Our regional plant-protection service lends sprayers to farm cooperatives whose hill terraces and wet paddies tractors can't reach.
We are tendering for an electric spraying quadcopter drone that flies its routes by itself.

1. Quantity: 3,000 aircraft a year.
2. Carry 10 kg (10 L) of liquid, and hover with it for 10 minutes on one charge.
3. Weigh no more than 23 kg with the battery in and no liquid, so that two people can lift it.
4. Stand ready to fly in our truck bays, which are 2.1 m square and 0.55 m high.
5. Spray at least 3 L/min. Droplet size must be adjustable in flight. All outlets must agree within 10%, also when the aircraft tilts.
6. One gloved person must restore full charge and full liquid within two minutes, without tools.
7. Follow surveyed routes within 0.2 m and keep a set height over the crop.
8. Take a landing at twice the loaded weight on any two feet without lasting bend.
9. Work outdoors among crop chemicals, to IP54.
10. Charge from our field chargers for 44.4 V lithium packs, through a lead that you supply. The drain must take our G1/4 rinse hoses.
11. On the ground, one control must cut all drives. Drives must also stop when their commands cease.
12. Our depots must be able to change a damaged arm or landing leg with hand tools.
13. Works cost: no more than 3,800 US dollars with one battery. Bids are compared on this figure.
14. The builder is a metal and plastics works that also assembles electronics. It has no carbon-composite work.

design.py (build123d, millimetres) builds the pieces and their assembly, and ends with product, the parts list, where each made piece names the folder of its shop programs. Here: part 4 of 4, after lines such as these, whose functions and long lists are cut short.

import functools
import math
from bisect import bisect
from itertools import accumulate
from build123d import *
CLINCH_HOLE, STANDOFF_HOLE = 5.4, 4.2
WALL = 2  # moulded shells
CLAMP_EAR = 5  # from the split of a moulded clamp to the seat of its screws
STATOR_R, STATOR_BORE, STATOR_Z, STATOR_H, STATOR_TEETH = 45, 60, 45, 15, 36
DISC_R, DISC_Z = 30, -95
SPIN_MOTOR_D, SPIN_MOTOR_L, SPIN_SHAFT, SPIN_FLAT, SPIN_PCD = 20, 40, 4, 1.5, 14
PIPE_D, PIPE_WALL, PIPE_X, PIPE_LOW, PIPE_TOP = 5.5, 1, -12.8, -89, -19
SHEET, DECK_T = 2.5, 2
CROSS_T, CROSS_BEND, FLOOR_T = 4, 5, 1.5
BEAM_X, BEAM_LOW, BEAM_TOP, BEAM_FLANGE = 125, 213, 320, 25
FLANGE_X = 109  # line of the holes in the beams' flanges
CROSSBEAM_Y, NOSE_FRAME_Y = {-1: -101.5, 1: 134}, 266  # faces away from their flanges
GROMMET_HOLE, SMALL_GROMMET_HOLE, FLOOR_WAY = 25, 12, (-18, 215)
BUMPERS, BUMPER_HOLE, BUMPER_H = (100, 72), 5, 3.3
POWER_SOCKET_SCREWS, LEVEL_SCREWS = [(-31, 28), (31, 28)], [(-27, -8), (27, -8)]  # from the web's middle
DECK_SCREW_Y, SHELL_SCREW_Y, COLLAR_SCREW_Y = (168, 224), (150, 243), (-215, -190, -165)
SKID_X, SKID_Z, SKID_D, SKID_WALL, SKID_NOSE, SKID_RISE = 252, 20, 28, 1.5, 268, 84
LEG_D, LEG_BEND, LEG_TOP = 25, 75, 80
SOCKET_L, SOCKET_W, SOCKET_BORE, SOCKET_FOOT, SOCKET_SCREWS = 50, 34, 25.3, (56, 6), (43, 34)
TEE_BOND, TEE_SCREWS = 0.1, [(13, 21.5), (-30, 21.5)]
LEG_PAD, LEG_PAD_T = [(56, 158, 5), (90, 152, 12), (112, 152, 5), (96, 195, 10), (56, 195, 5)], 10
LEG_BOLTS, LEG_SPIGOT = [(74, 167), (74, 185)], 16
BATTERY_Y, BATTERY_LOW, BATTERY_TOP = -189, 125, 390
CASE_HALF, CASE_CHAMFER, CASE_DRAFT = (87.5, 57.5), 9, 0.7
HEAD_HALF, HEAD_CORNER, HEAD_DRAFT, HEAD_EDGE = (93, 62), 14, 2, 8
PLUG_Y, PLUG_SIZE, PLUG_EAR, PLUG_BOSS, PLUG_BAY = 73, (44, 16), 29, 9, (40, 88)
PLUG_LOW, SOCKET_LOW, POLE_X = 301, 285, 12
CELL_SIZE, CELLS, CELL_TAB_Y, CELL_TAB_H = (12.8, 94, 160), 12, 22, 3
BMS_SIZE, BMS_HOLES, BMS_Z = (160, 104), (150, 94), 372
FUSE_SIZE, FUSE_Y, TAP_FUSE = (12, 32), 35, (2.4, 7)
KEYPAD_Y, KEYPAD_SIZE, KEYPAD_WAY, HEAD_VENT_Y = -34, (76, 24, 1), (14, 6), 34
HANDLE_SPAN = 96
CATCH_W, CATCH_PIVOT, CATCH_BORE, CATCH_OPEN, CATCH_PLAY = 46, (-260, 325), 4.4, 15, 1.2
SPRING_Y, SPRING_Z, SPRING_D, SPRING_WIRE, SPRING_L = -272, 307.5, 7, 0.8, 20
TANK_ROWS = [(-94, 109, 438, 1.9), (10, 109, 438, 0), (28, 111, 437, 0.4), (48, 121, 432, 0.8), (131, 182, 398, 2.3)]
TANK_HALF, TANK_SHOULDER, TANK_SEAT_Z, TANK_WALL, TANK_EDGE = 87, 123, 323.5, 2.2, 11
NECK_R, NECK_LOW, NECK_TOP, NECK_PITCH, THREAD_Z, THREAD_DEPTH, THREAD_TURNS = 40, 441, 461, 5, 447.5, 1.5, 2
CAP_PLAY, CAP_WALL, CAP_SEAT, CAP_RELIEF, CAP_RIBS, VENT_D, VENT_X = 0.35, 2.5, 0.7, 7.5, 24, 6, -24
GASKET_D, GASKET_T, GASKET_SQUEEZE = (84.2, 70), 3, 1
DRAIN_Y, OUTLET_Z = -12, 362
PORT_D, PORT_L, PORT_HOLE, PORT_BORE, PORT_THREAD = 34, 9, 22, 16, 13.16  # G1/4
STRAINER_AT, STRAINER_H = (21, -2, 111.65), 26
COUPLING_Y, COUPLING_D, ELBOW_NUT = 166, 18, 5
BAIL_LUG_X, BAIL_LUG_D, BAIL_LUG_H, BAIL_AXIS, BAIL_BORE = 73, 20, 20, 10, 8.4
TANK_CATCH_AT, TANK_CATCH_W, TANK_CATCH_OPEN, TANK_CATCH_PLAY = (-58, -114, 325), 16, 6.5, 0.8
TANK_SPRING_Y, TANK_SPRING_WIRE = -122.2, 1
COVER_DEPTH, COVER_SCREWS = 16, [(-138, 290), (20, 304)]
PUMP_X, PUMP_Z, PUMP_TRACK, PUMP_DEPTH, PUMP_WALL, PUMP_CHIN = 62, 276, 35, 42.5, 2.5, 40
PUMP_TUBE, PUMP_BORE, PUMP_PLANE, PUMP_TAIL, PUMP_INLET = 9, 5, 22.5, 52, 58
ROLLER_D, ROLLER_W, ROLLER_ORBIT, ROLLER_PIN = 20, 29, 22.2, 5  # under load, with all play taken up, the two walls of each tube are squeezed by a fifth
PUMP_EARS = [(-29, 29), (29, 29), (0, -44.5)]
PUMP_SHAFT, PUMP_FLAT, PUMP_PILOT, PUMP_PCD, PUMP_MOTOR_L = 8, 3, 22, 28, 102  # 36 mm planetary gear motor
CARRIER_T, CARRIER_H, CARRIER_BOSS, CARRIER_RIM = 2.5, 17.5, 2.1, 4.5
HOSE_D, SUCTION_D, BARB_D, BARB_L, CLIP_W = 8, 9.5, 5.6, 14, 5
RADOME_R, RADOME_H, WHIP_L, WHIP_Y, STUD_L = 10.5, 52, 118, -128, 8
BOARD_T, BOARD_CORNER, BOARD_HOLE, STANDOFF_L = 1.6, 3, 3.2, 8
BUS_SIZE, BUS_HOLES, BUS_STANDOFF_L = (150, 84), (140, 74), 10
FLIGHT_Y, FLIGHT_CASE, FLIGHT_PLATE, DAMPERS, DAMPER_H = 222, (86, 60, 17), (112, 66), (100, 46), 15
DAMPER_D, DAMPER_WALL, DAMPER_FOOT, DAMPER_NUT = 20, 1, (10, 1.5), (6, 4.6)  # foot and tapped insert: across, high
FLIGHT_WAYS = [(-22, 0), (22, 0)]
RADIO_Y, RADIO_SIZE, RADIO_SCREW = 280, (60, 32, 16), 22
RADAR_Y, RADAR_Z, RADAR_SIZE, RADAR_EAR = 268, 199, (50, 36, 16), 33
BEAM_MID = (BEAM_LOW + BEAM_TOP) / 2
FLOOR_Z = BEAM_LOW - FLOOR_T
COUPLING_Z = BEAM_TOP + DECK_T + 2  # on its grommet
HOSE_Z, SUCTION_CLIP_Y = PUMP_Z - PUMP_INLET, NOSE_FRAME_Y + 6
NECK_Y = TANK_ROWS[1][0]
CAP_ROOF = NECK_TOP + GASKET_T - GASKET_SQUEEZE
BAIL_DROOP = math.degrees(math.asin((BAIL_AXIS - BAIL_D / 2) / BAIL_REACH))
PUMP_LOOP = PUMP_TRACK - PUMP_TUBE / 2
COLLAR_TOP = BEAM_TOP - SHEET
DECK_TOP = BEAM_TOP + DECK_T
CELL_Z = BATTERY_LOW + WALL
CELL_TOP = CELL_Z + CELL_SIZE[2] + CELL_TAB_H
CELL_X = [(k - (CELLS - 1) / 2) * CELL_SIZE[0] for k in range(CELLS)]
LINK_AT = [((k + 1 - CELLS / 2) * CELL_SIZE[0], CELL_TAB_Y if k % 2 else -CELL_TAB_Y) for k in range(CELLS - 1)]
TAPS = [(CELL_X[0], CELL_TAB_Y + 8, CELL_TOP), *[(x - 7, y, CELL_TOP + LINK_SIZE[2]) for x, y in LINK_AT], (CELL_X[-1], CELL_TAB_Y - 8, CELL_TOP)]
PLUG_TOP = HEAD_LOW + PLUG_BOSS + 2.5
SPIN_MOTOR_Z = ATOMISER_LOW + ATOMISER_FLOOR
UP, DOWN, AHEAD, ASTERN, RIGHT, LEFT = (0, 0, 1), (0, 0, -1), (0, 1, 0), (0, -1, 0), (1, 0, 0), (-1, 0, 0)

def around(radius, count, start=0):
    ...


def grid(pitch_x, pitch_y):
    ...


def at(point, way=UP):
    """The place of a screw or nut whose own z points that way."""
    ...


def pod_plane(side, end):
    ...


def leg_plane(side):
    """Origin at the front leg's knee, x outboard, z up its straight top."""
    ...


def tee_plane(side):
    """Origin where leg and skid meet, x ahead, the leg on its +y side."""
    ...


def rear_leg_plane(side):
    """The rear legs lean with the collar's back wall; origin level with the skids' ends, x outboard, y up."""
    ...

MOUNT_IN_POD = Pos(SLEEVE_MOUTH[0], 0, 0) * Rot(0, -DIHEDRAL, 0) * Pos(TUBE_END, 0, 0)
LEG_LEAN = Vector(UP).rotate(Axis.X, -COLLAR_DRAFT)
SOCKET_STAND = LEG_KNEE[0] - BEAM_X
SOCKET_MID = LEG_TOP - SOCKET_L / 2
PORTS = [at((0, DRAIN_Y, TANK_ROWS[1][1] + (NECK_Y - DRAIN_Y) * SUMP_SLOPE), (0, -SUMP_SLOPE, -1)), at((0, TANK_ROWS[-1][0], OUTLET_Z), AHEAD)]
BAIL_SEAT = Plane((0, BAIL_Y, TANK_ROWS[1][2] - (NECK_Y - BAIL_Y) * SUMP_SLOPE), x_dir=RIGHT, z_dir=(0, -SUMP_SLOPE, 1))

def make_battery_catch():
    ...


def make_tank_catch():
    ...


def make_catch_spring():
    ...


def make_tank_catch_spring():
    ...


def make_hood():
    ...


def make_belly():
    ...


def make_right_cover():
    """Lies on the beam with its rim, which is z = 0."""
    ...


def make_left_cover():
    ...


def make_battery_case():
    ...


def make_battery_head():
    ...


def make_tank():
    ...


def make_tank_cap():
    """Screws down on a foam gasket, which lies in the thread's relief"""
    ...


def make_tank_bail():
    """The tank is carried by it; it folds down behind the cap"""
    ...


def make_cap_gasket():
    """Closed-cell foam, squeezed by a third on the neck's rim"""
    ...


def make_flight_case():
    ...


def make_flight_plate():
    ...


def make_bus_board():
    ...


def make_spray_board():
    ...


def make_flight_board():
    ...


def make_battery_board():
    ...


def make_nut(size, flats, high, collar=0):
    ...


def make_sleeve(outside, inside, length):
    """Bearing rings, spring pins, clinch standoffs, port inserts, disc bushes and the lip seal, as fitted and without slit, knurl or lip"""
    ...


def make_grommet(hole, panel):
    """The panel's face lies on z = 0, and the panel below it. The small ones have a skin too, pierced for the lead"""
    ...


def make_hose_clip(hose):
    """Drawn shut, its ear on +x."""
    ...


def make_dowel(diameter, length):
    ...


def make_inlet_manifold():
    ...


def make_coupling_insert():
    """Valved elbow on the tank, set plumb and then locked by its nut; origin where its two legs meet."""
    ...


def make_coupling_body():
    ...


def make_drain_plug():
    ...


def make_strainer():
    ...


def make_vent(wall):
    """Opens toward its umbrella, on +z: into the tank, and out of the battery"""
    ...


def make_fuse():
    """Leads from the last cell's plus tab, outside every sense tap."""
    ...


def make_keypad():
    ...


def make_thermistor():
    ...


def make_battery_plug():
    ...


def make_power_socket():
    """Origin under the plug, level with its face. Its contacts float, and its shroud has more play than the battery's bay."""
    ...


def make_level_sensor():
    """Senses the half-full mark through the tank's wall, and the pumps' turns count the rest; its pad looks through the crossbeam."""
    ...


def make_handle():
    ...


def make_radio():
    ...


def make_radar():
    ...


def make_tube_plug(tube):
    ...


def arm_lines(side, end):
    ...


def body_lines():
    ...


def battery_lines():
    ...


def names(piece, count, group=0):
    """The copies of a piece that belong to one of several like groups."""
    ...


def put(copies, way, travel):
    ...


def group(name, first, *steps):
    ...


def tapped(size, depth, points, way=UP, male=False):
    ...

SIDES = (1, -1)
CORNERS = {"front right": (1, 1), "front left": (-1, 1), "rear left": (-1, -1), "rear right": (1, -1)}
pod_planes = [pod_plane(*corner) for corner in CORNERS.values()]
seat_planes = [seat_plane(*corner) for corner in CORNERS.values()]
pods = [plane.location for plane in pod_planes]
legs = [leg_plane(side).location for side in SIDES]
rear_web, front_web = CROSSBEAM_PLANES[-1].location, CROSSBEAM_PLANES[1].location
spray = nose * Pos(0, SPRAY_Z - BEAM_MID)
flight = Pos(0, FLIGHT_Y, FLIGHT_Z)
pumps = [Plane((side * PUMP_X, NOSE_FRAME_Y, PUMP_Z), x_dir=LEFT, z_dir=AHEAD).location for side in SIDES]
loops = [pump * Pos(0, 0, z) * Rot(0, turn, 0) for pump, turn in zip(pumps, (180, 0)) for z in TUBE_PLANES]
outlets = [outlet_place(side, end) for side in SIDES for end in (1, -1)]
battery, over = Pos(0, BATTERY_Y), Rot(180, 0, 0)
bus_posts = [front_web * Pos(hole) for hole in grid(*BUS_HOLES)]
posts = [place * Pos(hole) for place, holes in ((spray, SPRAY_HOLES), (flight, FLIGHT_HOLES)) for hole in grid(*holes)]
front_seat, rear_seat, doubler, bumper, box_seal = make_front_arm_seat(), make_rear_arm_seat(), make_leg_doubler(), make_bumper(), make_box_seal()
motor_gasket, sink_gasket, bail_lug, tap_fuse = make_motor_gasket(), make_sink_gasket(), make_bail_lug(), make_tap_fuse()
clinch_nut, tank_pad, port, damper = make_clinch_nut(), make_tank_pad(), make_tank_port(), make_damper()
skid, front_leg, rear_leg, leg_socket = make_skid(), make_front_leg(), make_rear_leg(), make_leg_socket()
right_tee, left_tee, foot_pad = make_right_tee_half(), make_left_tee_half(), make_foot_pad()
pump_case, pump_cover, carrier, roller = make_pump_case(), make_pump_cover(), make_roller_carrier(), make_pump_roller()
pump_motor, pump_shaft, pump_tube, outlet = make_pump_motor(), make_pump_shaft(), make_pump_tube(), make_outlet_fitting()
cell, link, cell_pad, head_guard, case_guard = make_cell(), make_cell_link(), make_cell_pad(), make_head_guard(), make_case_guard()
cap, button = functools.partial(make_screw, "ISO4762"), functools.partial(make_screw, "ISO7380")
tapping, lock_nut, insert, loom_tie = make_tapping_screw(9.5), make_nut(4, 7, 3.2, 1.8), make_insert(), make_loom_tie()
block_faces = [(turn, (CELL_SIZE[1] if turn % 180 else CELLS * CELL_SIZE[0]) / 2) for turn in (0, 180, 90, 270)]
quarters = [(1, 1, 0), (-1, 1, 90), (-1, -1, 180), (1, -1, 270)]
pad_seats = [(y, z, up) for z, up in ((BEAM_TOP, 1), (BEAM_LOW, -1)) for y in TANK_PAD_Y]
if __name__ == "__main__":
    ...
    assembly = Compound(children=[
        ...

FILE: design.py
        *[tee_plane(s).location * right_tee for s in SIDES],  # Right tee half
        *[tee_plane(s).location * left_tee for s in SIDES],  # Left tee half
        *[tee_plane(s).location * Pos(*hole, CLAMP_EAR) * cap(4, 16) for s in SIDES for hole in TEE_SCREWS],  # Tee screw
        *[tee_plane(s).location * Pos(*hole, -CLAMP_EAR) * over * lock_nut for s in SIDES for hole in TEE_SCREWS],  # Tee nut
        *[leg * front_leg for leg in legs],  # Front leg
        *[leg * Pos(0, 0, LEG_TOP) * make_tube_plug(LEG_D) for leg in legs],  # Leg plug
        *[leg * Pos(0, 0, SOCKET_MID) * leg_socket for leg in legs],  # Leg socket
        *[leg * at((0, SOCKET_W / 2, SOCKET_MID), AHEAD) * cap(4, 40) for leg in legs],  # Leg bolt
        *[leg * at((0, -SOCKET_W / 2, SOCKET_MID), ASTERN) * lock_nut for leg in legs],  # Leg nut
        *[leg * at((-SOCKET_STAND - SHEET - CROSS_T, y, SOCKET_MID + z), LEFT) * cap(5, 12) for leg in legs for y, z in grid(*SOCKET_SCREWS)],  # Leg socket screw
        *[rear_leg_plane(s).location * rear_leg for s in SIDES],  # Rear leg
        *[rear_leg_plane(s).location * at((SKID_X - SKID_D / 2, -LEG_SPIGOT / 2, 0), RIGHT) * make_sleeve(4, 2.4, SKID_D) for s in SIDES],  # Skid pin
        *[rear_leg_plane(s).location * at((*hole, s * LEG_PAD_T / 2), (0, 0, s)) * button(5, 16) for s in SIDES for hole in LEG_BOLTS],  # Rear leg screw
        Location() * make_hood(),  # Hood-1
        Location() * make_belly(),  # Belly-1
        *[at((s * FLANGE_X, y, DECK_TOP + WALL)) * button(4, 10) for s in SIDES for y in SHELL_SCREW_Y],  # Hood screw
        *[at((s * FLANGE_X, y, FLOOR_Z - WALL), DOWN) * button(4, 10) for s in SIDES for y in SHELL_SCREW_Y],  # Belly screw
        Plane((BEAM_X, 0, 0), x_dir=AHEAD, z_dir=RIGHT).location * make_right_cover(),  # Right cover-1
        Plane((-BEAM_X, 0, 0), x_dir=ASTERN, z_dir=LEFT).location * make_left_cover(),  # Left cover-1
        *[at((s * (BEAM_X + WALL), y, z), (s, 0, 0)) * button(4, 8) for s in SIDES for y, z in COVER_SCREWS],  # Cover screw
        *[pump * pump_case for pump in pumps],  # Pump case
        *[pump * Pos(0, 0, -SHEET) * pump_motor for pump in pumps],  # Pump motor
        *[pump * Pos(0, 0, -SHEET) * pump_shaft for pump in pumps],  # Pump shaft
        *[pump * Pos(*hole, PUMP_WALL) * button(3, 10) for pump in pumps for hole in around(PUMP_PCD / 2, 4, 45)],  # Pump motor screw
        *[pump * Pos(0, 0, PUMP_PLANE) * turn * Pos(0, 0, -CARRIER_H) * carrier for pump in pumps for turn in (Location(), over)],  # Roller carrier
        *[pump * Pos(*spot, PUMP_PLANE - CARRIER_H) * make_dowel(ROLLER_PIN, 2 * CARRIER_H) for pump in pumps for spot in around(ROLLER_ORBIT, 3)],  # Roller pin
        *[pump * Pos(*spot, PUMP_PLANE) * roller for pump in pumps for spot in around(ROLLER_ORBIT, 3)],  # Pump roller
        *[loop * pump_tube for loop in loops],  # Pump tube
        *[loop * Plane((PUMP_LOOP, 4 - PUMP_TAIL, 0), x_dir=RIGHT, z_dir=AHEAD).location * make_hose_clip(PUMP_TUBE) for loop in loops],  # Outlet clip
        *[loop * Plane((10 - PUMP_X, -PUMP_INLET, 0), x_dir=AHEAD, z_dir=RIGHT).location * make_hose_clip(PUMP_TUBE) for loop in loops],  # Inlet clip
        *[pump * Pos(0, 0, PUMP_DEPTH) * pump_cover for pump in pumps],  # Pump cover
        *[pump * Pos(*ear, PUMP_DEPTH) * insert for pump in pumps for ear in PUMP_EARS],  # Pump insert
        *[pump * Pos(*ear, PUMP_DEPTH + WALL) * cap(3, 6) for pump in pumps for ear in PUMP_EARS],  # Pump cover screw
        Pos(0, NOSE_FRAME_Y + PUMP_PLANE, HOSE_Z) * make_inlet_manifold(),  # Inlet manifold-1
        *[place * outlet for place in outlets],  # Outlet fitting
        *[place * Plane((0, CLIP_W - BARB_L, 0), x_dir=DOWN, z_dir=AHEAD).location * make_hose_clip(HOSE_D) for place in outlets],  # Hose clip
        *[place * make_hose_clip(SUCTION_D) for place in (at((0, SUCTION_CLIP_Y, HOSE_Z), AHEAD), at((0, COUPLING_Y, COUPLING_Z - 26)))],  # Suction clip
        Pos(0, COUPLING_Y, COUPLING_Z) * make_coupling_body(),  # Coupling body-1
        at((0, COUPLING_Y, BEAM_TOP - 2), DOWN) * make_nut(COUPLING_D, 22, 4),  # Coupling nut-1
        *[Plane((s * (BEAM_X - BEAM_FLANGE), y, z), x_dir=(s, 0, 0), z_dir=(0, -s * up, 0)).location * tank_pad for s in SIDES for y, z, up in pad_seats],  # Tank pad
        *[face * Pos(spot) * bumper for face in (rear_web * Pos(0, 0, CROSS_T), front_web * over) for spot in grid(*BUMPERS)],  # Tank bumper
        Location() * make_tank(),  # Tank-1
        *[place * port for place in PORTS],  # Tank port
        *[place * make_sleeve(PORT_BORE, PORT_THREAD, PORT_L) for place in PORTS],  # Port insert
        PORTS[0] * Pos(0, 0, PORT_L) * make_drain_plug(),  # Drain plug-1
        Pos(0, COUPLING_Y, OUTLET_Z) * make_coupling_insert(),  # Coupling insert-1
        PORTS[1] * Pos(0, 0, PORT_L) * make_nut(PORT_THREAD, 19, ELBOW_NUT),  # Elbow nut-1
        Pos(STRAINER_AT) * make_strainer(),  # Strainer-1
        Pos(0, NECK_Y) * make_tank_cap(),  # Tank cap-1
        Pos(0, NECK_Y, CAP_ROOF - GASKET_T) * make_cap_gasket(),  # Cap gasket-1
        at((VENT_X, NECK_Y, CAP_ROOF + CAP_SEAT), DOWN) * make_vent(CAP_WALL - CAP_SEAT),  # Tank vent-1
        *[BAIL_SEAT.location * Pos(s * BAIL_LUG_X, 0) * bail_lug for s in SIDES],  # Bail lug
        BAIL_SEAT.location * Pos(0, 0, BAIL_AXIS) * Rot(BAIL_DROOP, 0, 0) * make_tank_bail(),  # Tank bail-1
        Pos(TANK_CATCH_AT) * make_tank_catch(),  # Tank catch-1
        at(TANK_CATCH_AT, RIGHT) * Pos(0, 0, -14) * make_sleeve(4, 2.4, 28),  # Tank catch pin-1
        Pos(TANK_CATCH_AT[0], TANK_SPRING_Y, SPRING_Z) * make_tank_catch_spring(),  # Tank catch spring-1
        *[post * make_sleeve(STANDOFF_HOLE, 3, BUS_STANDOFF_L) for post in bus_posts],  # Bus standoff
        *[post * Pos(0, 0, BUS_STANDOFF_L + BOARD_T) * button(3, 6) for post in bus_posts],  # Bus screw
        *[post * make_sleeve(STANDOFF_HOLE, 3, STANDOFF_L) for post in posts],  # Standoff
        *[post * Pos(0, 0, STANDOFF_L + BOARD_T) * button(3, 6) for post in posts],  # Board screw
        front_web * Pos(0, 0, BUS_STANDOFF_L) * make_bus_board(),  # Bus board-1
        spray * Pos(0, 0, STANDOFF_L) * make_spray_board(),  # Spray board-1
        flight * Pos(0, 0, STANDOFF_L) * make_flight_board(),  # Flight board-1
        flight * make_flight_plate(),  # Flight plate-1
        flight * Pos(0, 0, DECK_T) * make_flight_case(),  # Flight case-1
        *[flight * Pos(*way, DECK_T + FLIGHT_CASE[2]) * make_grommet(SMALL_GROMMET_HOLE, WALL) for way in FLIGHT_WAYS],  # Case grommet
        *[flight * Pos(*spot, -DAMPER_H) * damper for spot in grid(*DAMPERS)],  # Damper
        *[flight * at((*spot, -DAMPER_H - DECK_T), DOWN) * button(4, 6) for spot in grid(*DAMPERS)],  # Damper screw
        *[flight * Pos(*spot, DECK_T + WALL + 0.5) * button(4, 8) for spot in grid(*DAMPERS)],  # Case screw
        Pos(0, RADIO_Y, DECK_TOP) * make_radio(),  # Radio module-1
        *[at((s * RADIO_SCREW, RADIO_Y, BEAM_TOP), DOWN) * button(4, 8) for s in SIDES],  # Radio screw
        Pos(0, RADAR_Y, RADAR_Z + 3 - RADAR_SIZE[2]) * make_radar(),  # Height radar-1
        *[Pos(s * RADAR_EAR, RADAR_Y, RADAR_Z + 3) * tapping for s in SIDES],  # Radar screw
        rear_web * Pos(0, LEVEL_SCREWS[0][1]) * over * make_level_sensor(),  # Level sensor-1
        battery * Pos(0, PLUG_Y, PLUG_LOW) * make_power_socket(),  # Power socket-1
        *[rear_web * Pos(*hole, CROSS_T) * button(4, 10) for hole in POWER_SOCKET_SCREWS + LEVEL_SCREWS],  # Crossbeam screw
        Pos(0, *CATCH_PIVOT) * make_battery_catch(),  # Battery catch-1
        at((-30, *CATCH_PIVOT), RIGHT) * make_sleeve(4, 2.4, 60),  # Catch pin-1
        Pos(0, SPRING_Y, SPRING_Z) * make_catch_spring(),  # Catch spring-1
        battery * make_battery_case(),  # Battery case-1
        battery * make_battery_head(),  # Battery head-1
        *[battery * Pos(a * HEAD_HALF[0], b * HEAD_HALF[1]) * Rot(0, 0, turn) * head_guard for a, b, turn in quarters],  # Head guard
        *[battery * Pos(a * CASE_HALF[0], b * CASE_HALF[1]) * Rot(0, 0, turn) * case_guard for a, b, turn in quarters],  # Case guard
        *[battery * Pos(x, 0, CELL_Z) * Rot(0, 0, 180 * k) * cell for k, x in enumerate(CELL_X)],  # Cell
        *[battery * Pos(*spot, CELL_TOP) * link for spot in LINK_AT],  # Cell link
        battery * Pos(CELL_X[-1], FUSE_Y, CELL_TOP) * make_fuse(),  # Pack fuse-1
        *[battery * Pos(spot) * tap_fuse for spot in TAPS],  # Tap fuse
        *[battery * Rot(0, 0, turn) * Plane((reach, 0, CELL_Z + CELL_SIZE[2] / 2), x_dir=AHEAD, z_dir=RIGHT).location * cell_pad for turn, reach in block_faces],  # Cell pad
        battery * Pos(CELL_X[8], 0, CELL_TOP - CELL_TAB_H) * make_thermistor(),  # Thermistor-1
        battery * Pos(0, PLUG_Y, PLUG_LOW) * make_battery_plug(),  # Battery plug-1
        *[battery * Pos(s * PLUG_EAR, PLUG_Y, PLUG_TOP) * tapping for s in SIDES],  # Plug screw
        battery * Pos(0, 0, BMS_Z) * over * make_battery_board(),  # Battery board-1
        *[battery * at((*hole, BMS_Z - BOARD_T), DOWN) * tapping for hole in grid(*BMS_HOLES)],  # Battery board screw
        battery * Pos(0, 0, BATTERY_TOP) * make_handle(),  # Battery handle-1
        battery * Pos(0, KEYPAD_Y, BATTERY_TOP) * make_keypad(),  # Battery keypad-1
        battery * Pos(0, HEAD_VENT_Y, BATTERY_TOP) * make_vent(WALL),  # Battery vent-1
        *[battery * at((s * HANDLE_SPAN / 2, 0, BATTERY_TOP - WALL), DOWN) * button(4, 10) for s in SIDES],  # Handle screw
    ])

    RED, DARK, BLACK_COAT = "#d0202e plastic", "#202226 plastic", "#1c1e22 paint"
    made = {
        ("aluminium 5052-H32", BLACK_COAT): ["Right beam", "Left beam", "Rear crossbeam", "Front crossbeam", "Nose frame", "Deck", "Box floor", "Leg doubler", "Hub plate", "Flight plate"],
        ("aluminium A380", "#34343a paint"): ["Tail collar", "Tank catch", "Rear arm seat", "Motor mount", "Motor base"],
        ("aluminium A380", "#d0202e paint"): ["Front arm seat", "Motor bell"],
        ("aluminium A380", "light grey paint"): ["Flight case"],
        ("aluminium A380", BLACK_COAT): ["Heat sink"],
        ("aluminium 6061-T6", BLACK_COAT): ["Front right arm", "Front left arm", "Rear left arm", "Rear right arm", "Skid", "Front leg"],
        ("aluminium 6061-T6", "#45464c paint"): ["Rear leg"],
        ("aluminium 6061-T6", "aluminium"): ["Bearing spacer", "Tank bail"],
        ("aluminium 6063-T6", BLACK_COAT): ["Leg socket"],
        ("aluminium 6063-T6", "aluminium"): ["Battery catch"],
        ("stainless steel 420", "stainless steel"): ["Motor shaft"],
        ("stainless steel 316", "stainless steel"): ["Feed pipe"],
        ("stainless steel 304", "stainless steel"): ["Catch spring", "Tank catch spring"],
        ("copper", "copper"): ["Cell link"],
        ("ASA", RED): ["Pod top", "Pod bottom", "Hood", "Belly", "Right cover", "Left cover"],
        ("ASA", "#3a3c42 plastic"): ["Radome"],
        ("PPS-GF40", DARK): ["Propeller CCW", "Propeller CW"],
        ("PA6-GF30", DARK): ["Antenna clamp", "Right tee half", "Left tee half", "Pump case", "Pump cover", "Roller carrier"],
        ("PA6-GF30", "#6c6e70 plastic"): ["Atomiser housing"],
        ("acetal (POM)", "black plastic"): ["Atomiser disc", "Disc cover"],
        ("acetal (POM)", "white plastic"): ["Pump roller"],
        ("PC V0", "#4c484e plastic"): ["Battery case"],
        ("PC V0", "#d4d7da plastic"): ["Battery head"],
        ("HDPE", "#e2e0c4 plastic"): ["Tank", "Tank port", "Bail lug"],
        ("PP", "black plastic"): ["Tank cap"],
        ("rubber EPDM", "black rubber"): ["Foot pad", "Head guard", "Case guard", "Tank pad", "Wire guard"],
        ("silicone", "grey rubber"): ["Thermal pad"],
        ("foam", "dark grey foam"): ["Cell pad", "Cap gasket", "Motor gasket", "Sink gasket", "Box seal", "Hose seal"],
        ("FR4", "green plastic"): ["Bus board", "Spray board", "Flight board", "Battery board", "Controller board"],
    }
    standard = {  # every screw that goes into metal without a lock nut has a nylon locking patch
        "ISO4762 M2.5x8": ["Atomiser motor screw"], "ISO4762 M3x6": ["Pump cover screw"], "ISO4762 M3x10": ["Controller screw"], "ISO4762 M3x12": ["Pod screw"],
        "ISO4762 M4x10": ["Motor screw"], "ISO4762 M4x16": ["Pinch screw", "Clamp screw", "Tee screw"],
        "ISO4762 M4x20": ["Hub screw"], "ISO4762 M4x40": ["Leg bolt"], "ISO4762 M4x55": ["Arm bolt"], "ISO4762 M5x12": ["Leg socket screw"], "ISO4762 M5x14": ["Seat screw"],
        "ISO7380 M3x6": ["Board screw", "Bus screw"], "ISO7380 M3x10": ["Pump motor screw"], "ISO7380 M4x6": ["Damper screw"], "ISO7380 M5x16": ["Rear leg screw"],
        "ISO7380 M4x8": ["Frame screw", "Deck screw", "Floor screw", "Cover screw", "Case screw", "Radio screw"],
        "ISO7380 M4x10": ["Collar screw", "Hood screw", "Belly screw", "Doubler screw", "Crossbeam screw", "Handle screw"],
        "TAPPING 2.9x9.5": ["Atomiser screw", "Radar screw", "Plug screw", "Battery board screw"],
        "ISO10511 M4": ["Arm nut", "Clamp nut", "Leg nut", "Tee nut"], "ISO10511 M3": ["Disc nut"], "CLINCH M4": ["Frame nut", "Deck nut", "Belly nut", "Cover nut", "Doubler nut"],
        "STANDOFF M3x8": ["Standoff"], "STANDOFF M3x10": ["Bus standoff"], "ISO2338 5x35": ["Roller pin"], "BEARING 6001": ["Bearing outer ring", "Bearing inner ring"],
        "INSERT M3x5": ["Pump insert", "Controller insert"],
    }
    LIFT_MOTOR = "frameless brushless outrunner motor 9015, 100 KV, 48 V, 2400 W, 36 teeth, 42 magnets"
    SPIN_MOTOR = "brushless inrunner motor 2040 with built-in driver, 48 V, 60 W, 16000 rpm, two ball bearings"
    PUMP_MOTOR = "planetary gear motor 36 mm, 24 V, 300 rpm, 0.6 N m, Hall encoder, with suppression capacitors"
    socket_holes = [(x, CROSSBEAM_Y[-1] - BATTERY_Y - PLUG_Y, BEAM_MID + z - PLUG_LOW) for x, z in POWER_SOCKET_SCREWS]
    clips = {"Inlet clip": PUMP_TUBE, "Outlet clip": PUMP_TUBE, "Hose clip": HOSE_D, "Pipe clip": HOSE_D, "Suction clip": SUCTION_D}
    units = {  # sold as, material, finish, grams, threads
        "Motor stator": (LIFT_MOTOR, "electrical steel", "steel", 210, []),
        "Motor winding": (LIFT_MOTOR, "copper", "copper", 120, []),
        "Motor rotor": (LIFT_MOTOR, "steel and neodymium", "steel", 122, []),
        "Circlip": ("shaft circlip DIN 471 12 x 1, groove 11.5 x 1.1", "stainless spring steel", "stainless steel", 0.5, []),
        "Mount pin": ("spring pin ISO 8752 4 x 45", "stainless spring steel", "stainless steel", 2.7, []),
        "Skid pin": ("spring pin ISO 8752 4 x 28", "stainless spring steel", "stainless steel", 1.7, []),
        "Catch pin": ("coiled spring pin ISO 8750 4 x 60", "stainless spring steel", "stainless steel", 3.6, []),
        "Tank catch pin": ("coiled spring pin ISO 8750 4 x 28", "stainless spring steel", "stainless steel", 1.7, []),

        "Atomiser motor": (SPIN_MOTOR, "stainless steel", "steel", 56, tapped(2.5, 5, around(SPIN_PCD / 2, 2, 90))),
        "Atomiser shaft": (SPIN_MOTOR, "stainless steel", "steel", 6, tapped(3, 6, [(0, 0, DISC_Z - SPIN_MOTOR_Z + 1)], DOWN, True)),
        "Lip seal": ("shaft seal 4 x 8 x 2, FKM", "rubber FKM", "black rubber", 0.2, []),
        "Disc bush": ("knurled compression limiter for M3, 5 x 3.1 x 3", "stainless steel 316", "stainless steel", 0.3, []),
        "Pump motor": (PUMP_MOTOR, "steel and zinc", "steel", 380, tapped(3, 7, around(PUMP_PCD / 2, 4, 45), DOWN)),
        "Pump shaft": (PUMP_MOTOR, "steel C45", "steel", 11, []),
        "Pump tube": ("peristaltic pump tube 5 x 9, silicone", "silicone", "#e6dcc0 rubber", 11, []),
        "Inlet manifold": ("barbed hose manifold, 6.5 mm to four 5 mm hoses, acetal", "acetal (POM)", "white plastic", 3, []),
        "Outlet fitting": ("barbed hose elbow, 5 mm, acetal", "acetal (POM)", "white plastic", 1, []),
        **{name: (f"one-ear hose clip for a {hose} mm hose", "stainless steel 304", "stainless steel", 0.7, []) for name, hose in clips.items()},
        "Coupling body": ("valved push-on hose coupling body without latch, panel mount M18 x 1", "PP", "grey plastic", 12, tapped(COUPLING_D, 14, [(0, 0, 0)], DOWN, True)),
        "Coupling nut": ("panel nut M18 x 1", "PA6", "grey plastic", 1, tapped(COUPLING_D, 4, [(0, 0, 0)])),
        "Coupling insert": ("valved adjustable elbow coupling insert G1/4, FKM seals", "PP", "grey plastic", 12,
                            tapped(PORT_THREAD, PORT_L + ELBOW_NUT + 2, [(0, TANK_ROWS[-1][0] - COUPLING_Y, 0)], AHEAD, True)),
        "Elbow nut": ("sealing lock nut G1/4 with FKM ring", "PP", "grey plastic", 1, tapped(PORT_THREAD, ELBOW_NUT, [(0, 0, 0)])),
        "Drain plug": ("hand screw plug G1/4 with FKM seal", "PP", "#e2e0c4 plastic", 3, tapped(PORT_THREAD, PORT_L, [(0, 0, 0)], DOWN, True)),
        "Port insert": ("knurled heat-set insert G1/4 for a 16 mm hole, 9 long", "stainless steel 316", "stainless steel", 5.5, tapped(PORT_THREAD, PORT_L, [(0, 0, 0)])),
        "Strainer": ("weighted suction strainer, 50 mesh", "stainless steel 316", "stainless steel", 25, []),
        "Tank vent": ("umbrella vent valve for a 6 mm hole, FKM", "rubber FKM", "black rubber", 1, []),
        "Battery vent": ("umbrella vent valve for a 6 mm hole, FKM", "rubber FKM", "black rubber", 1, []),
        "Tank bumper": ("push-in rubber bumper 16 x 3.3 for a 5 mm hole, 4 mm panel", "rubber EPDM", "black rubber", 0.7, []),
        "Frame grommet": ("push-in rubber grommet, blind, for a 25 mm hole, 25 x 19, 4 mm panel", "rubber EPDM", "black rubber", 3, []),
        "Deck grommet": ("rubber grommet, blind, for a 25 mm hole, 25 x 19, 2 mm panel", "rubber EPDM", "black rubber", 2.3, []),
        "Floor grommet": ("rubber grommet, blind, for a 12 mm hole, 12 x 8, 1.5 mm panel", "rubber EPDM", "black rubber", 0.9, []),
        "Case grommet": ("rubber grommet, blind, for a 12 mm hole, 12 x 8, 2 mm panel", "rubber EPDM", "black rubber", 0.9, []),
        "Loom tie": ("cable tie 2.5 x 100, nylon, 80 N", "PA66", "black plastic", 0.3, []),
        "Damper": ("hollow silicone damping ball 20 x 15, 30 Shore A, 0.5 N/mm, two tapped M4 inserts", "silicone rubber and zinc steel", "black rubber", 3,
                   tapped(4, DAMPER_NUT[1], [(0, 0, 0)]) + tapped(4, DAMPER_NUT[1], [(0, 0, DAMPER_H)], DOWN)),
        "Arm grommet": ("rubber grommet for an 8 mm hole, 8 x 5, 1.5 mm panel", "rubber EPDM", "black rubber", 0.4, []),
        "Skid plug": ("ribbed end plug for tube dia. 28 x 1.5", "TPE", "black rubber", 4, []),
        "Leg plug": ("ribbed end plug for tube dia. 25 x 1.5", "TPE", "black rubber", 3.5, []),
        "Radio module": ("dual-antenna RTK receiver with data link and 4G radio, MMCX sockets, 5 V 3 W", "aluminium", "grey paint", 55, tapped(4, 7, [(-RADIO_SCREW, 0), (RADIO_SCREW, 0)])),
        "RTK antenna": ("helical GNSS antenna, M6 x 0.75 stud, lead with MMCX plug", "plastic", "#b87333 plastic", 14, tapped(6, STUD_L, [(0, 0, 0)], DOWN, True)),
        "Whip aerial": ("whip aerial, 50 ohm, M6 x 0.75 stud, lead with MMCX plug", "plastic", "black plastic", 12, tapped(6, STUD_L, [(0, 0, 0)], DOWN, True)),
        "Aerial nut": ("panel nut M6 x 0.75", "stainless steel 304", "stainless steel", 0.6, tapped(6, 2.5, [(0, 0, 0)])),
        "Height radar": ("sealed 24 GHz terrain radar, 1 to 20 m, 5 V 1.5 W", "plastic", "dark grey plastic", 45, []),
        "Level sensor": ("sealed capacitive liquid level sensor, 5 V", "plastic", "black plastic", 25, tapped(4, 9, [(x, 0) for x, _ in LEVEL_SCREWS])),
        "Power socket": ("keyed battery socket with floating contacts, 60 V 200 A, with signal pins", "PA6-GF30 and copper", "black plastic", 80, tapped(4, 9, socket_holes, ASTERN)),
        "Battery plug": ("keyed battery plug, 60 V 200 A, with signal pins", "PA6-GF30 and copper", "black plastic", 50, []),
        "Cell": ("lithium polymer pouch cell, 3.7 V, 16 Ah, 15 C, with copper tabs", "copper tabs on a foil pouch", "aluminium", 330, []),
        "Pack fuse": ("strip fuse, 58 V 200 A", "copper", "tin", 8, []),
        "Tap fuse": ("axial fuse, 125 V 1 A, sleeved", "copper", "green plastic", 0.2, []),
        "Battery keypad": ("sealed self-adhesive membrane keypad, one key and four LEDs", "PET", "dark grey plastic", 3, []),
        "Thermistor": ("NTC thermistor 10k with leads", "epoxy", "black plastic", 0.3, []),
        "Battery handle": ("bow handle, 96 centres, M4", "aluminium", "black paint", 23, tapped(4, 10, [(-HANDLE_SPAN / 2, 0), (HANDLE_SPAN / 2, 0)])),
    }
    pieces = {name: {"folder": name.lower().replace(" ", "_"), "material": material, "finish": finish} for (material, finish), listed in made.items() for name in listed}
    pieces |= {name: {"bought": size, "finish": "stainless steel"} for size, listed in standard.items() for name in listed}
    pieces |= {name: dict(zip(("bought", "material", "finish", "grams", "threads"), unit)) for name, unit in units.items()}
    for name in ("Circlip", "Loom tie", "Frame grommet", "Deck grommet", "Floor grommet", "Case grommet", "Arm grommet", *clips):
        pieces[name]["flexible"] = True
    pieces["Pump tube"] |= {"flexible": True, "tube": PUMP_TUBE}

    bodies, joins, joints, drives, arm_steps, propeller_steps = {"frame": []}, [], [], [], [], []
    for k, (corner, (side, end)) in enumerate(CORNERS.items()):
        n, pod, seat, family = k + 1, pod_planes[k], seat_planes[k], "Front" if end > 0 else "Rear"
        tube, propeller = f"{corner.capitalize()} arm-1", f"Propeller {'CW' if k % 2 else 'CCW'}-{k // 2 + 1}"
        outer, inner = names("Bearing outer ring", 2, k), names("Bearing inner ring", 2, k)
        bodies[f"rotor {corner}"] = [f"{piece}-{n}" for piece in ("Motor bell", "Motor rotor", "Motor shaft", "Circlip", "Hub plate")] + [propeller] + inner + names("Hub screw", 4, k)
        bodies[f"disc {corner}"] = [f"{piece}-{n}" for piece in ("Atomiser shaft", "Atomiser disc", "Disc cover", "Disc bush", "Disc nut")]
        for name, z in ((f"rotor {corner}", STATOR_Z + STATOR_H / 2), (f"disc {corner}", SPIN_MOTOR_Z)):
            joints.append({"name": name, "type": "hinge", "on": "frame", "moves": name, "at": list(pod.from_local_coords((0, 0, z))), "axis": UP})
        drives.append({"joint": f"rotor {corner}", "by": [f"Motor stator-{n}", f"Motor rotor-{n}"], "rated": 3.5, "peak": 5.5, "speed": 3700 * 6, "brake": False})
        drives.append({"joint": f"disc {corner}", "by": [f"Atomiser motor-{n}", f"Atomiser shaft-{n}"], "rated": 0.03, "peak": 0.04, "speed": 16000 * 6, "brake": False})
        joins += [[f"{a}-{n}", f"{b}-{n}", how] for a, b, how in (
            ("Motor stator", "Motor base", "glue"), ("Motor rotor", "Motor bell", "glue"), ("Motor shaft", "Motor bell", "press"), ("Mount pin", "Motor mount", "press"),
            ("Wire guard", "Motor base", "press"), ("Feed pipe", "Atomiser housing", "glue"), ("Lip seal", "Atomiser housing", "press"),
            ("Motor gasket", "Pod top", "glue"), ("Sink gasket", "Heat sink", "glue"), ("Disc bush", "Atomiser disc", "press"),
            ("Disc cover", "Atomiser disc", "weld"))]  # ultrasonic weld
        joins += [[race, f"Motor base-{n}", "glue"] for race in outer] + [[race, f"Motor shaft-{n}", "press"] for race in inner]
        joins += [[tube, f"Motor mount-{n}", "glue"], [f"{family} arm seat-{k % 2 + 1}", tube, "clamp"]]
        joins += [[copy, f"Pod top-{n}", "press"] for copy in names("Controller insert", 2, k)]  # knurled, and pressed in hot
        arm_steps += [
            group(f"bell {n}", f"Motor bell-{n}", put(f"Motor rotor-{n}", DOWN, 30), put(f"Motor shaft-{n}", UP, 50)),
            # The shaft is pressed through the upper bearing while a tube anvil, up the open bore, backs its inner ring.
            # The lower bearing is then pressed on by its inner ring, with the shaft's pilot on the anvil; its outer ring slides into the bond.
            group(f"motor {n}", f"Motor base-{n}", put([outer[1], inner[1]], DOWN, 45), put(f"Wire guard-{n}", DOWN, 12),
                  put([f"Motor stator-{n}", f"Motor winding-{n}"], UP, 35), put(f"@bell {n}", UP, 45),
                  put(f"Bearing spacer-{n}", DOWN, 35), put([outer[0], inner[0]], DOWN, 20), put(f"Circlip-{n}", DOWN, 12)),
            group(f"disc {n}", f"Atomiser disc-{n}", put(f"Disc cover-{n}", UP, 10), put(f"Disc bush-{n}", DOWN, 10)),
            group(f"atomiser {n}", f"Atomiser housing-{n}", put(f"Lip seal-{n}", UP, 60), put(f"Feed pipe-{n}", UP, 70), put([f"Atomiser motor-{n}", f"Atomiser shaft-{n}"], UP, 80),
                  put(names("Atomiser motor screw", 2, k), DOWN, 25), put(f"@disc {n}", DOWN, 20), put(f"Disc nut-{n}", DOWN, 10)),
            group(f"pod bottom {n}", f"Pod bottom-{n}", put(f"@atomiser {n}", DOWN, 15), put(names("Atomiser screw", 3, k), UP, 75), put(f"Pipe clip-{n}", UP, 60)),
            group(f"pod top {n}", f"Pod top-{n}", put(names("Controller insert", 2, k), DOWN, 15), put(f"Motor gasket-{n}", UP, 15)),
            group(f"arm {n}", tube, put(f"Motor mount-{n}", seat.x_dir, 70), put(f"Mount pin-{n}", pod.y_dir, 55), put(f"@pod top {n}", UP, 45), put(f"@motor {n}", UP, 20),
                  put(names("Motor screw", 4, k), DOWN, 65), *[put(f"{piece}-{n}", DOWN, 45) for piece in ("Controller board", "Thermal pad", "Heat sink", "Sink gasket")],
                  put(names("Controller screw", 2, k), DOWN, 35), put(f"@pod bottom {n}", DOWN, 60), put(names("Pod screw", 4, k), DOWN, 80)),
            put(f"@arm {n}", seat.x_dir, 70), put(f"Arm bolt-{n}", seat.z_dir, 65), put(f"Arm nut-{n}", -seat.z_dir, 12), put(names("Pinch screw", 2, k), seat.z_dir, 30)]
        propeller_steps += [put(propeller, UP, 25), put(f"Hub plate-{n}", UP, 15), put(names("Hub screw", 4, k), UP, 30)]

    beam_steps, seat_steps, gear_steps, pump_steps, mast_steps = [], [], [], [], []
    for k, (side, hand) in enumerate(zip(SIDES, ("right", "left"))):
        n, beam, out, inward, leg = k + 1, f"{hand.title()} beam-1", (side, 0, 0), (-side, 0, 0), leg_plane(side)
        nuts = names("Deck nut", 4, k), names("Belly nut", 4, k), names("Cover nut", 2, k)
        joins += [[nut, beam, "press"] for row in nuts for nut in row] + [[pad, beam, "glue"] for pad in names("Tank pad", 4, k)]
        joins += [[nut, f"Leg doubler-{n}", "press"] for nut in names("Doubler nut", 4, k)]
        beam_steps += [
            group(f"{hand} doubler", f"Leg doubler-{n}", put(names("Doubler nut", 4, k), inward, 10)),
            group(f"{hand} beam", beam, put(nuts[0], DOWN, 10), put(nuts[1], UP, 10), put(nuts[2], inward, 30), put(f"@{hand} doubler", inward, 30),
                  put(names("Doubler screw", 4, k), out, 15), put(names("Tank pad", 4, k), inward, 25))]
        seat_steps.append([put(f"Front arm seat-{n}", out, 15), put(names("Seat screw", 4, k), inward, 40),
                           put(f"Rear arm seat-{3 - n}", out, 15), put(names("Seat screw", 4, 3 - k), inward, 40)])
        pads, across = names("Foot pad", 2, k), tee_plane(side).z_dir
        joins += [[f"{a}-{n}", f"{b}-{n}", how] for a, b, how in (
            ("Rear leg", "Skid", "glue"), ("Front leg", "Leg socket", "glue"), ("Skid pin", "Rear leg", "press"), ("Skid plug", "Skid", "press"), ("Leg plug", "Front leg", "press"))]
        joins += [[pad, f"Skid-{n}", "press"] for pad in pads]
        joins += [[f"{half} tee half-{n}", f"{tube}-{n}", "glue"] for half in ("Right", "Left") for tube in ("Skid", "Front leg")]
        gear_steps += [
            group(f"{hand} skid", f"Skid-{n}", put(pads[0], AHEAD, 530), put(pads[1], AHEAD, 55), put(f"Skid plug-{n}", AHEAD, 20),
                  put(f"Rear leg-{n}", LEG_LEAN, 30), put(f"Skid pin-{n}", out, 35), put(f"Left tee half-{n}", -across, 25), put(f"Front leg-{n}", across, 25),
                  put(f"Right tee half-{n}", across, 25), put(names("Tee screw", 2, k), across, 30), put(names("Tee nut", 2, k), -across, 20),
                  put(f"Leg socket-{n}", leg.z_dir, 60), put(f"Leg bolt-{n}", leg.y_dir, 55), put(f"Leg nut-{n}", -leg.y_dir, 20), put(f"Leg plug-{n}", leg.z_dir, 20)),
            put(f"@{hand} skid", out, 90), put(names("Leg socket screw", 4, k), inward, 40), put(names("Rear leg screw", 2, k), rear_leg_plane(1).z_dir, 25)]
        carriers, pins, rollers = names("Roller carrier", 2, k), names("Roller pin", 3, k), names("Pump roller", 3, k)
        bodies[f"{hand} pump"] = [f"Pump shaft-{n}"] + carriers + pins
        joints.append({"name": f"{hand} pump", "type": "hinge", "on": "frame", "moves": f"{hand} pump", "at": list(pumps[k].position), "axis": (0, side, 0)})
        drives.append({"joint": f"{hand} pump", "by": [f"Pump motor-{n}", f"Pump shaft-{n}"], "rated": 0.6, "peak": 0.8, "speed": 300 * 6, "brake": False})
        for copy, spot in zip(rollers, around(ROLLER_ORBIT, 3)):
            name = copy.lower().replace("-", " ")
            bodies[name] = [copy]
            joints.append({"name": name, "type": "hinge", "on": f"{hand} pump", "moves": name, "at": list((pumps[k] * Pos(*spot, PUMP_PLANE)).position), "axis": AHEAD})
        joins += [[*carriers, "weld"]]  # ultrasonic weld
        joins += [[copy, f"Pump case-{n}", "press"] for copy in names("Pump insert", 3, k)]  # knurled, and pressed in hot
        tubes, elbows, inlet_clips, outlet_clips = (names(piece, 2, k) for piece in ("Pump tube", "Outlet fitting", "Inlet clip", "Outlet clip"))
        for tube, elbow, *bands in zip(tubes, elbows, inlet_clips, outlet_clips):
            joins += [[grip, tube, "press"] for grip in ("Inlet manifold-1", elbow)] + [[band, tube, "clamp"] for band in bands]
            joins += [[f"Pump case-{n}", tube, "clamp"]]  # squeezed in two notches, which the cover shuts
        pump_steps += [
            group(f"{hand} pump case", f"Pump case-{n}", put(names("Pump insert", 3, k), AHEAD, 10)),
            put([f"Pump motor-{n}", f"Pump shaft-{n}"], ASTERN, 65), put(f"@{hand} pump case", AHEAD, 40), put(names("Pump motor screw", 4, k), AHEAD, 55),
            group(f"{hand} rollers", carriers[0], put(pins, AHEAD, 20), put(rollers, AHEAD, 40), put(carriers[1], AHEAD, 25)),
            put(f"@{hand} rollers", AHEAD, 45), *[put(tube, AHEAD, 40) for tube in tubes],  # each tube is fed in as the rotor is turned
            put(f"Pump cover-{n}", AHEAD, 15), put(names("Pump cover screw", 3, k), AHEAD, 15),
            put(inlet_clips, inward, 8), put(outlet_clips, DOWN, 15), put(elbows, DOWN, 15)]
        halves, aerial_nuts, square = names("Antenna clamp", 2, k), names("Aerial nut", 2, k), Plane(pod_plane(side, -1).location * MOUNT_IN_POD).z_dir
        joins += [[half, f"Rear {hand} arm-1", "clamp"] for half in halves] + [[f"Radome-{n}", halves[0], "glue"]]
        joins += [[grommet, f"Rear {hand} arm-1", "snap"] for grommet in names("Arm grommet", 2, k)]
        mast_steps += [
            group(f"{hand} post", halves[0], put(f"RTK antenna-{n}", UP, 15), put(aerial_nuts[0], DOWN, 45), put(f"Radome-{n}", UP, 60)),
            group(f"{hand} whip", halves[1], put(f"Whip aerial-{n}", DOWN, 15), put(aerial_nuts[1], UP, 45)),
            put(f"Arm grommet-{2 * n - 1}", square, 15), put(f"Arm grommet-{2 * n}", -square, 15),
            put(f"@{hand} post", UP, 30), put(f"@{hand} whip", DOWN, 30), put(names("Clamp screw", 2, k), UP, 25), put(names("Clamp nut", 2, k), DOWN, 15)]

    cells, links = names("Cell", CELLS), names("Cell link", CELLS - 1)
    bodies |= {"catch": ["Battery catch-1"], "tank catch": ["Tank catch-1"], "bail": ["Tank bail-1"]}
    bodies["battery"] = ([f"Battery {part}-1" for part in ("case", "head", "plug", "board", "handle", "keypad", "vent")] + ["Pack fuse-1", "Thermistor-1"] + cells + links
                         + names("Tap fuse", CELLS + 1) + names("Head guard", 4) + names("Case guard", 4) + names("Cell pad", 4) + names("Plug screw", 2)
                         + names("Battery board screw", 4) + names("Handle screw", 2))
    bodies["tank"] = (["Tank-1", "Drain plug-1", "Coupling insert-1", "Elbow nut-1", "Strainer-1"]  # the strainer hangs on its hose
                      + names("Tank port", 2) + names("Port insert", 2) + names("Bail lug", 2))
    bodies["cap"] = ["Tank cap-1", "Cap gasket-1", "Tank vent-1"]
    joints += [
        {"name": "catch", "type": "hinge", "on": "frame", "moves": "catch", "at": [0, *CATCH_PIVOT], "axis": RIGHT, "range": [0, CATCH_OPEN]},
        {"name": "battery", "type": "slide", "on": "frame", "moves": "battery", "at": [0, BATTERY_Y, COLLAR_TOP], "axis": UP, "range": [0, 250], "comes_out": True,
         "holds_by": "hand", "after": {"catch": CATCH_OPEN}},  # lifted by hand; once it is seated, the catch holds it down
        {"name": "tank catch", "type": "hinge", "on": "frame", "moves": "tank catch", "at": TANK_CATCH_AT, "axis": RIGHT, "range": [0, TANK_CATCH_OPEN]},
        {"name": "tank", "type": "slide", "on": "frame", "moves": "tank", "at": [0, NECK_Y, BEAM_TOP], "axis": UP, "range": [0, 300], "comes_out": True,
         "holds_by": "hand", "after": {"tank catch": TANK_CATCH_OPEN}},
        {"name": "bail", "type": "hinge", "on": "tank", "moves": "bail", "at": list(BAIL_SEAT.from_local_coords((0, 0, BAIL_AXIS))), "axis": LEFT, "slack": True},
        {"name": "cap", "type": "screw", "on": "tank", "moves": "cap", "at": [0, NECK_Y, NECK_TOP], "axis": UP, "pitch": NECK_PITCH, "range": [0, 360 * THREAD_TURNS], "comes_out": True,
         "holds_by": ["Cap gasket-1", "Tank-1"]}]
    joins += [[a, b, "glue"] for a, b in zip(cells, cells[1:])] + [[c, "Battery case-1", "glue"] for c in cells]  # double-sided tape between the cells and under them
    joins += [[strap, c, "weld"] for k, strap in enumerate(links) for c in cells[k:k + 2]]  # ultrasonic welds on the tabs
    joins += [["Pack fuse-1", cells[-1], "weld"]] + [[*pair, "solder"] for pair in zip(names("Tap fuse", CELLS + 1), [cells[0], *links, cells[-1]])]
    joins += [["Battery keypad-1", "Battery head-1", "glue"], ["Battery vent-1", "Battery head-1", "snap"]]
    joins += [[pad, cells[k], "glue"] for pad, k in zip(names("Cell pad", 4), (-1, 0, 5, 5))] + [["Thermistor-1", cells[8], "glue"]]
    joins += [["Battery head-1", "Battery case-1", "weld"]]  # ultrasonic weld; the pack is changed as a whole
    joins += [[guard, f"Battery {part}-1", "glue"] for part in ("head", "case") for guard in names(f"{part.title()} guard", 4)]
    joins += [[copy, "Tank-1", "weld"] for copy in names("Tank port", 2) + names("Bail lug", 2)]  # the ports by spinning, the lugs on a hot plate
    joins += [[*pair, "press"] for pair in zip(names("Port insert", 2), names("Tank port", 2))]  # knurled, and pressed in hot
    joins += [["Cap gasket-1", "Tank cap-1", "press"], ["Tank vent-1", "Tank cap-1", "snap"], ["Catch pin-1", "Tail collar-1", "press"], ["Tank catch pin-1", "Tail collar-1", "press"]]
    joins += [[copy, "Nose frame-1", "press"] for copy in names("Frame nut", 4)] + [[copy, "Front crossbeam-1", "press"] for copy in names("Bus standoff", 4)]
    joins += [[post, plate, "press"] for k, plate in enumerate(("Nose frame-1", "Flight plate-1")) for post in names("Standoff", 4, k)]
    plugs = {"Rear crossbeam-1": names("Frame grommet", 2) + names("Tank bumper", 4, 0), "Front crossbeam-1": names("Frame grommet", 6)[2:] + names("Tank bumper", 4, 1)}
    joins += [[copy, plate, "snap"] for plate, copies in plugs.items() for copy in copies]
    joins += [[copy, "Front crossbeam-1", "glue"] for copy in names("Box seal", 2)] + [[copy, "Nose frame-1", "glue"] for copy in ("Box seal-3", "Hose seal-1")]

    order = [
        *beam_steps,
        group("rear crossbeam", "Rear crossbeam-1", put(plugs["Rear crossbeam-1"], AHEAD, 10),
              put(["Power socket-1", "Level sensor-1"], ASTERN, 30), put(names("Crossbeam screw", 4), AHEAD, 15)),
        group("front crossbeam", "Front crossbeam-1", put(names("Bus standoff", 4), ASTERN, 15), put(plugs["Front crossbeam-1"], ASTERN, 10),
              put("Box seal-1", UP, 10), put("Box seal-2", DOWN, 10)),
        group("pumps", "Nose frame-1", put(names("Frame nut", 2, 0), LEFT, 10), put(names("Frame nut", 2, 1), RIGHT, 10), put(names("Standoff", 4, 0), AHEAD, 15),
              put("Spray board-1", ASTERN, 25), put(names("Board screw", 4, 0), ASTERN, 30), put("Box seal-3", UP, 10), put("Hose seal-1", ASTERN, 10),
              *pump_steps, put("Inlet manifold-1", DOWN, 20)),
        group("flight computer", "Flight plate-1", put(names("Standoff", 4, 1), DOWN, 15), put("Flight board-1", UP, 10), put(names("Board screw", 4, 1), UP, 15),
              group("flight case", "Flight case-1", put(names("Case grommet", 2), UP, 15)), put("@flight case", UP, 15)),
        group("deck", "Deck-1", put(names("Deck grommet", 3), UP, 10), put("Coupling body-1", UP, 45), put("Coupling nut-1", DOWN, 40),
              put(names("Damper", 4) + ["Radio module-1"], UP, 25), put(names("Damper screw", 4) + names("Radio screw", 2), DOWN, 15),
              put("@flight computer", UP, 15), put(names("Case screw", 4), UP, 30)),
        {"put": ["@right beam"]},
        put("@rear crossbeam", LEFT, 40), put("@front crossbeam", LEFT, 40), *seat_steps[0],
        put("@left beam", LEFT, 40), *seat_steps[1],
        put("Bus board-1", AHEAD, 120), put(names("Bus screw", 4), AHEAD, 120),
        put("@pumps", AHEAD, 110), put(names("Frame screw", 2, 0), RIGHT, 12), put(names("Frame screw", 2, 1), LEFT, 12),
        put("Tail collar-1", ASTERN, 130), put(names("Collar screw", 6), UP, 15),
        put("Whip aerial-3", UP, 15), put("Aerial nut-5", DOWN, 65),
        *gear_steps,
        *arm_steps,  # wires and hose are drawn through each arm before its pod is shut, and plugged in as it is fitted
        *mast_steps,
        {"put": names("Loom tie", 4), "in_place": "tied"},
        put("@deck", UP, 45), put(names("Deck screw", 4), UP, 15),
        {"put": names("Hose clip", 4) + names("Suction clip", 2), "in_place": "threaded"},  # on their hoses, and pinched shut over the barbs
        group("floor", "Box floor-1", put("Floor grommet-1", UP, 10)), put("@floor", DOWN, 20), put(names("Floor screw", 4), DOWN, 15),
        group("belly", "Belly-1", put("Height radar-1", UP, 85), put(names("Radar screw", 2), UP, 80)),
        put("@belly", DOWN, 90), put(names("Belly screw", 4), DOWN, 40),
        put("Hood-1", UP, 110), put(names("Hood screw", 4), UP, 90),
        {"put": ["Right cover-1"], "path": [[4, 0, 0], [0, 0, 100]]}, put(names("Cover screw", 2, 0), RIGHT, 25),
        {"put": ["Left cover-1"], "path": [[-4, 0, 0], [0, 0, 100]]}, put(names("Cover screw", 2, 1), LEFT, 25),
        group("elbow", "Coupling insert-1", put("Elbow nut-1", ASTERN, 35)),
        group("bail", "Tank bail-1", put("Bail lug-1", RIGHT, 25), put("Bail lug-2", LEFT, 25)),
        group("tank", "Tank-1", put("Tank port-1", Plane(PORTS[0]).z_dir, 10), put("Tank port-2", AHEAD, 10), put("@bail", UP, 35), put("Port insert-1", Plane(PORTS[0]).z_dir, 15),
              put("Port insert-2", AHEAD, 15), put("Drain plug-1", Plane(PORTS[0]).z_dir, 15), put("@elbow", AHEAD, 30), put("Strainer-1", UP, 360),
              group("cap", "Tank cap-1", put("Tank vent-1", DOWN, 30), put("Cap gasket-1", DOWN, 20)), put("@cap", UP, 20) | {"lead": NECK_PITCH, "at": [0, NECK_Y, NECK_TOP]}),
        put("@tank", UP, 350),
        put("Tank catch spring-1", UP, 30), {"put": ["Tank catch-1"], "path": [[0, 0, 10], [0, -15, 0], [0, 0, 90]]}, put("Tank catch pin-1", RIGHT, 40),
        group("battery head", "Battery head-1", put("Battery handle-1", UP, 10), put(names("Handle screw", 2), DOWN, 85), put(["Battery keypad-1", "Battery vent-1"], UP, 35),
              put("Battery board-1", DOWN, 60), put(names("Battery board screw", 4), DOWN, 65)),
        group("cells", cells[0], *[put(c, RIGHT, 15) for c in cells[1:]], put(links + ["Pack fuse-1"], UP, 10), put(names("Tap fuse", CELLS + 1) + ["Thermistor-1"], UP, 15),
              *[put(pad, way, 10) for pad, way in zip(names("Cell pad", 4), (RIGHT, LEFT, AHEAD, ASTERN))]),
        group("battery", "Battery case-1", put("@cells", UP, 210), put("Battery plug-1", UP, 35), put(names("Plug screw", 2), UP, 15), put("@battery head", UP, 25),
              put(names("Head guard", 4), UP, 45), put(names("Case guard", 4), DOWN, 35)),
        *propeller_steps,  # before the battery, so that no hub screw is tightened over a motor that can start
        put("@battery", UP, 340),
        put("Catch spring-1", UP, 30), {"put": ["Battery catch-1"], "path": [[0, 0, 10], [0, -15, 0], [0, 0, 60]]}, put("Catch pin-1", RIGHT, 70),
    ]

    spin = {f"rotor {corner}": 1 - 2 * (k % 2) for k, corner in enumerate(CORNERS)}
    spraying = {f"disc {corner}": 7200 for corner in CORNERS} | {"right pump": 1080, "left pump": 1080}
    product = {
        "name": "Crop-spraying quadcopter drone, 10 L",
        "yearly": 3000,
        "pieces": pieces,
        "bodies": bodies,
        "joins": joins,
        "joints": joints,
        "drives": drives,
        "stops": [{"joint": "catch", "at": 0, "between": ["Battery catch-1", "Tail collar-1"]}, {"joint": "battery", "at": 0, "between": ["Battery case-1", "Tail collar-1"]},
                  {"joint": "tank catch", "at": 0, "between": ["Tank catch-1", "Tail collar-1"]}, {"joint": "tank", "at": 0, "between": ["Tank-1", "Tank pad-1"]}],
        "springs": [{"copy": copy, "from": ["frame", [x, y, SPRING_Z]], "to": [catch, [x, y, SPRING_Z + SPRING_L]]}
                    for copy, catch, x, y in (("Catch spring-1", "catch", 0, SPRING_Y), ("Tank catch spring-1", "tank catch", TANK_CATCH_AT[0], TANK_SPRING_Y))],
        "tools": [{"on": "Tank-1", "at": [0, NECK_Y, TANK_ROWS[1][1] + TANK_WALL], "payload_kg": 10}],
        "balances": True,  # it flies
        # Rails
        #   44.4 V, 83 A in loaded hover, 117 A at the rated torque, 230 A for 10 s: twelve cells, 200 A fuse at the plus end, main switch and shunt
        #     on the battery board, plug, socket, a pair of 16 mm2 leads, 250 A terminals on the bus board, a 60 A fuse for each arm.
        #   24 V, 3 A: fused converter on the bus board, to the spray board.
        #   5 V, 2 A: fused converter on the bus board, to flight board, radio module, height radar and level sensor.
        # Loads
        #   Lift motors: each from the controller board in its pod, which holds it to 58 A, by three phase wires and an MR60 plug;
        #     two 4 mm2 cores with XT60 plugs and a CAN lead reach that board through the arm.
        #   Atomiser motors: a fused feed and a speed signal from the same board, by a three-core lead.
        #   Pump motors and their encoders: an H bridge each on the spray board, by a six-core lead.
        #   RTK antennas and whip aerials: coaxial leads to the radio module, which has a serial lead to the flight board.
        #   Radar, level sensor and battery board: a lead each to the bus board, which joins all CAN lines.
        # The key on the battery works the main switch, which cuts all drives; it closes over 50 ms, so that no contact sparks,
        # and on the ground it opens when a cell is empty, full or hot. There is no other stop button yet: a hand-held one must be added before release.
        # That the drives stop when their CAN command ceases depends on the controllers' firmware, and is to be tested.
        "cables": [cable for corner in CORNERS.values() for cable in arm_lines(*corner)] + body_lines() + battery_lines(),
        "order": order,
        "show": [
            {"move": {name: 720 * way for name, way in spin.items()}, "seconds": 2},
            {"move": {name: 4320 * way for name, way in spin.items()} | spraying, "seconds": 4, "steady": True},
        ],
        "spec": {
            "grams": 18500,
            "volts": 44.4, "watts": 3700, "run_hours": 0.17, "ip": 54, "use": "outdoor", "rpm": 2670,  # watts, hours and rpm in loaded hover; gaskets shut the pods and the nose box
            # Strainer, tank coupling, manifold, four pump tubes, four hoses, feed pipes, discs; only the rigid passages at both ends are listed
            "flows": [{"of": "water", "bar": 1, "in": [0, TANK_ROWS[-1][0] - 12, OUTLET_Z], "out": [0, COUPLING_Y, COUPLING_Z - 32], "bore": 5},
                      {"of": "water", "bar": 1, "in": list((pods[0] * Pos(PIPE_X, 0, PIPE_TOP - 2)).position), "out": list((pods[0] * Pos(PIPE_X, 0, PIPE_LOW + 2)).position), "bore": 3}],
        },
    }
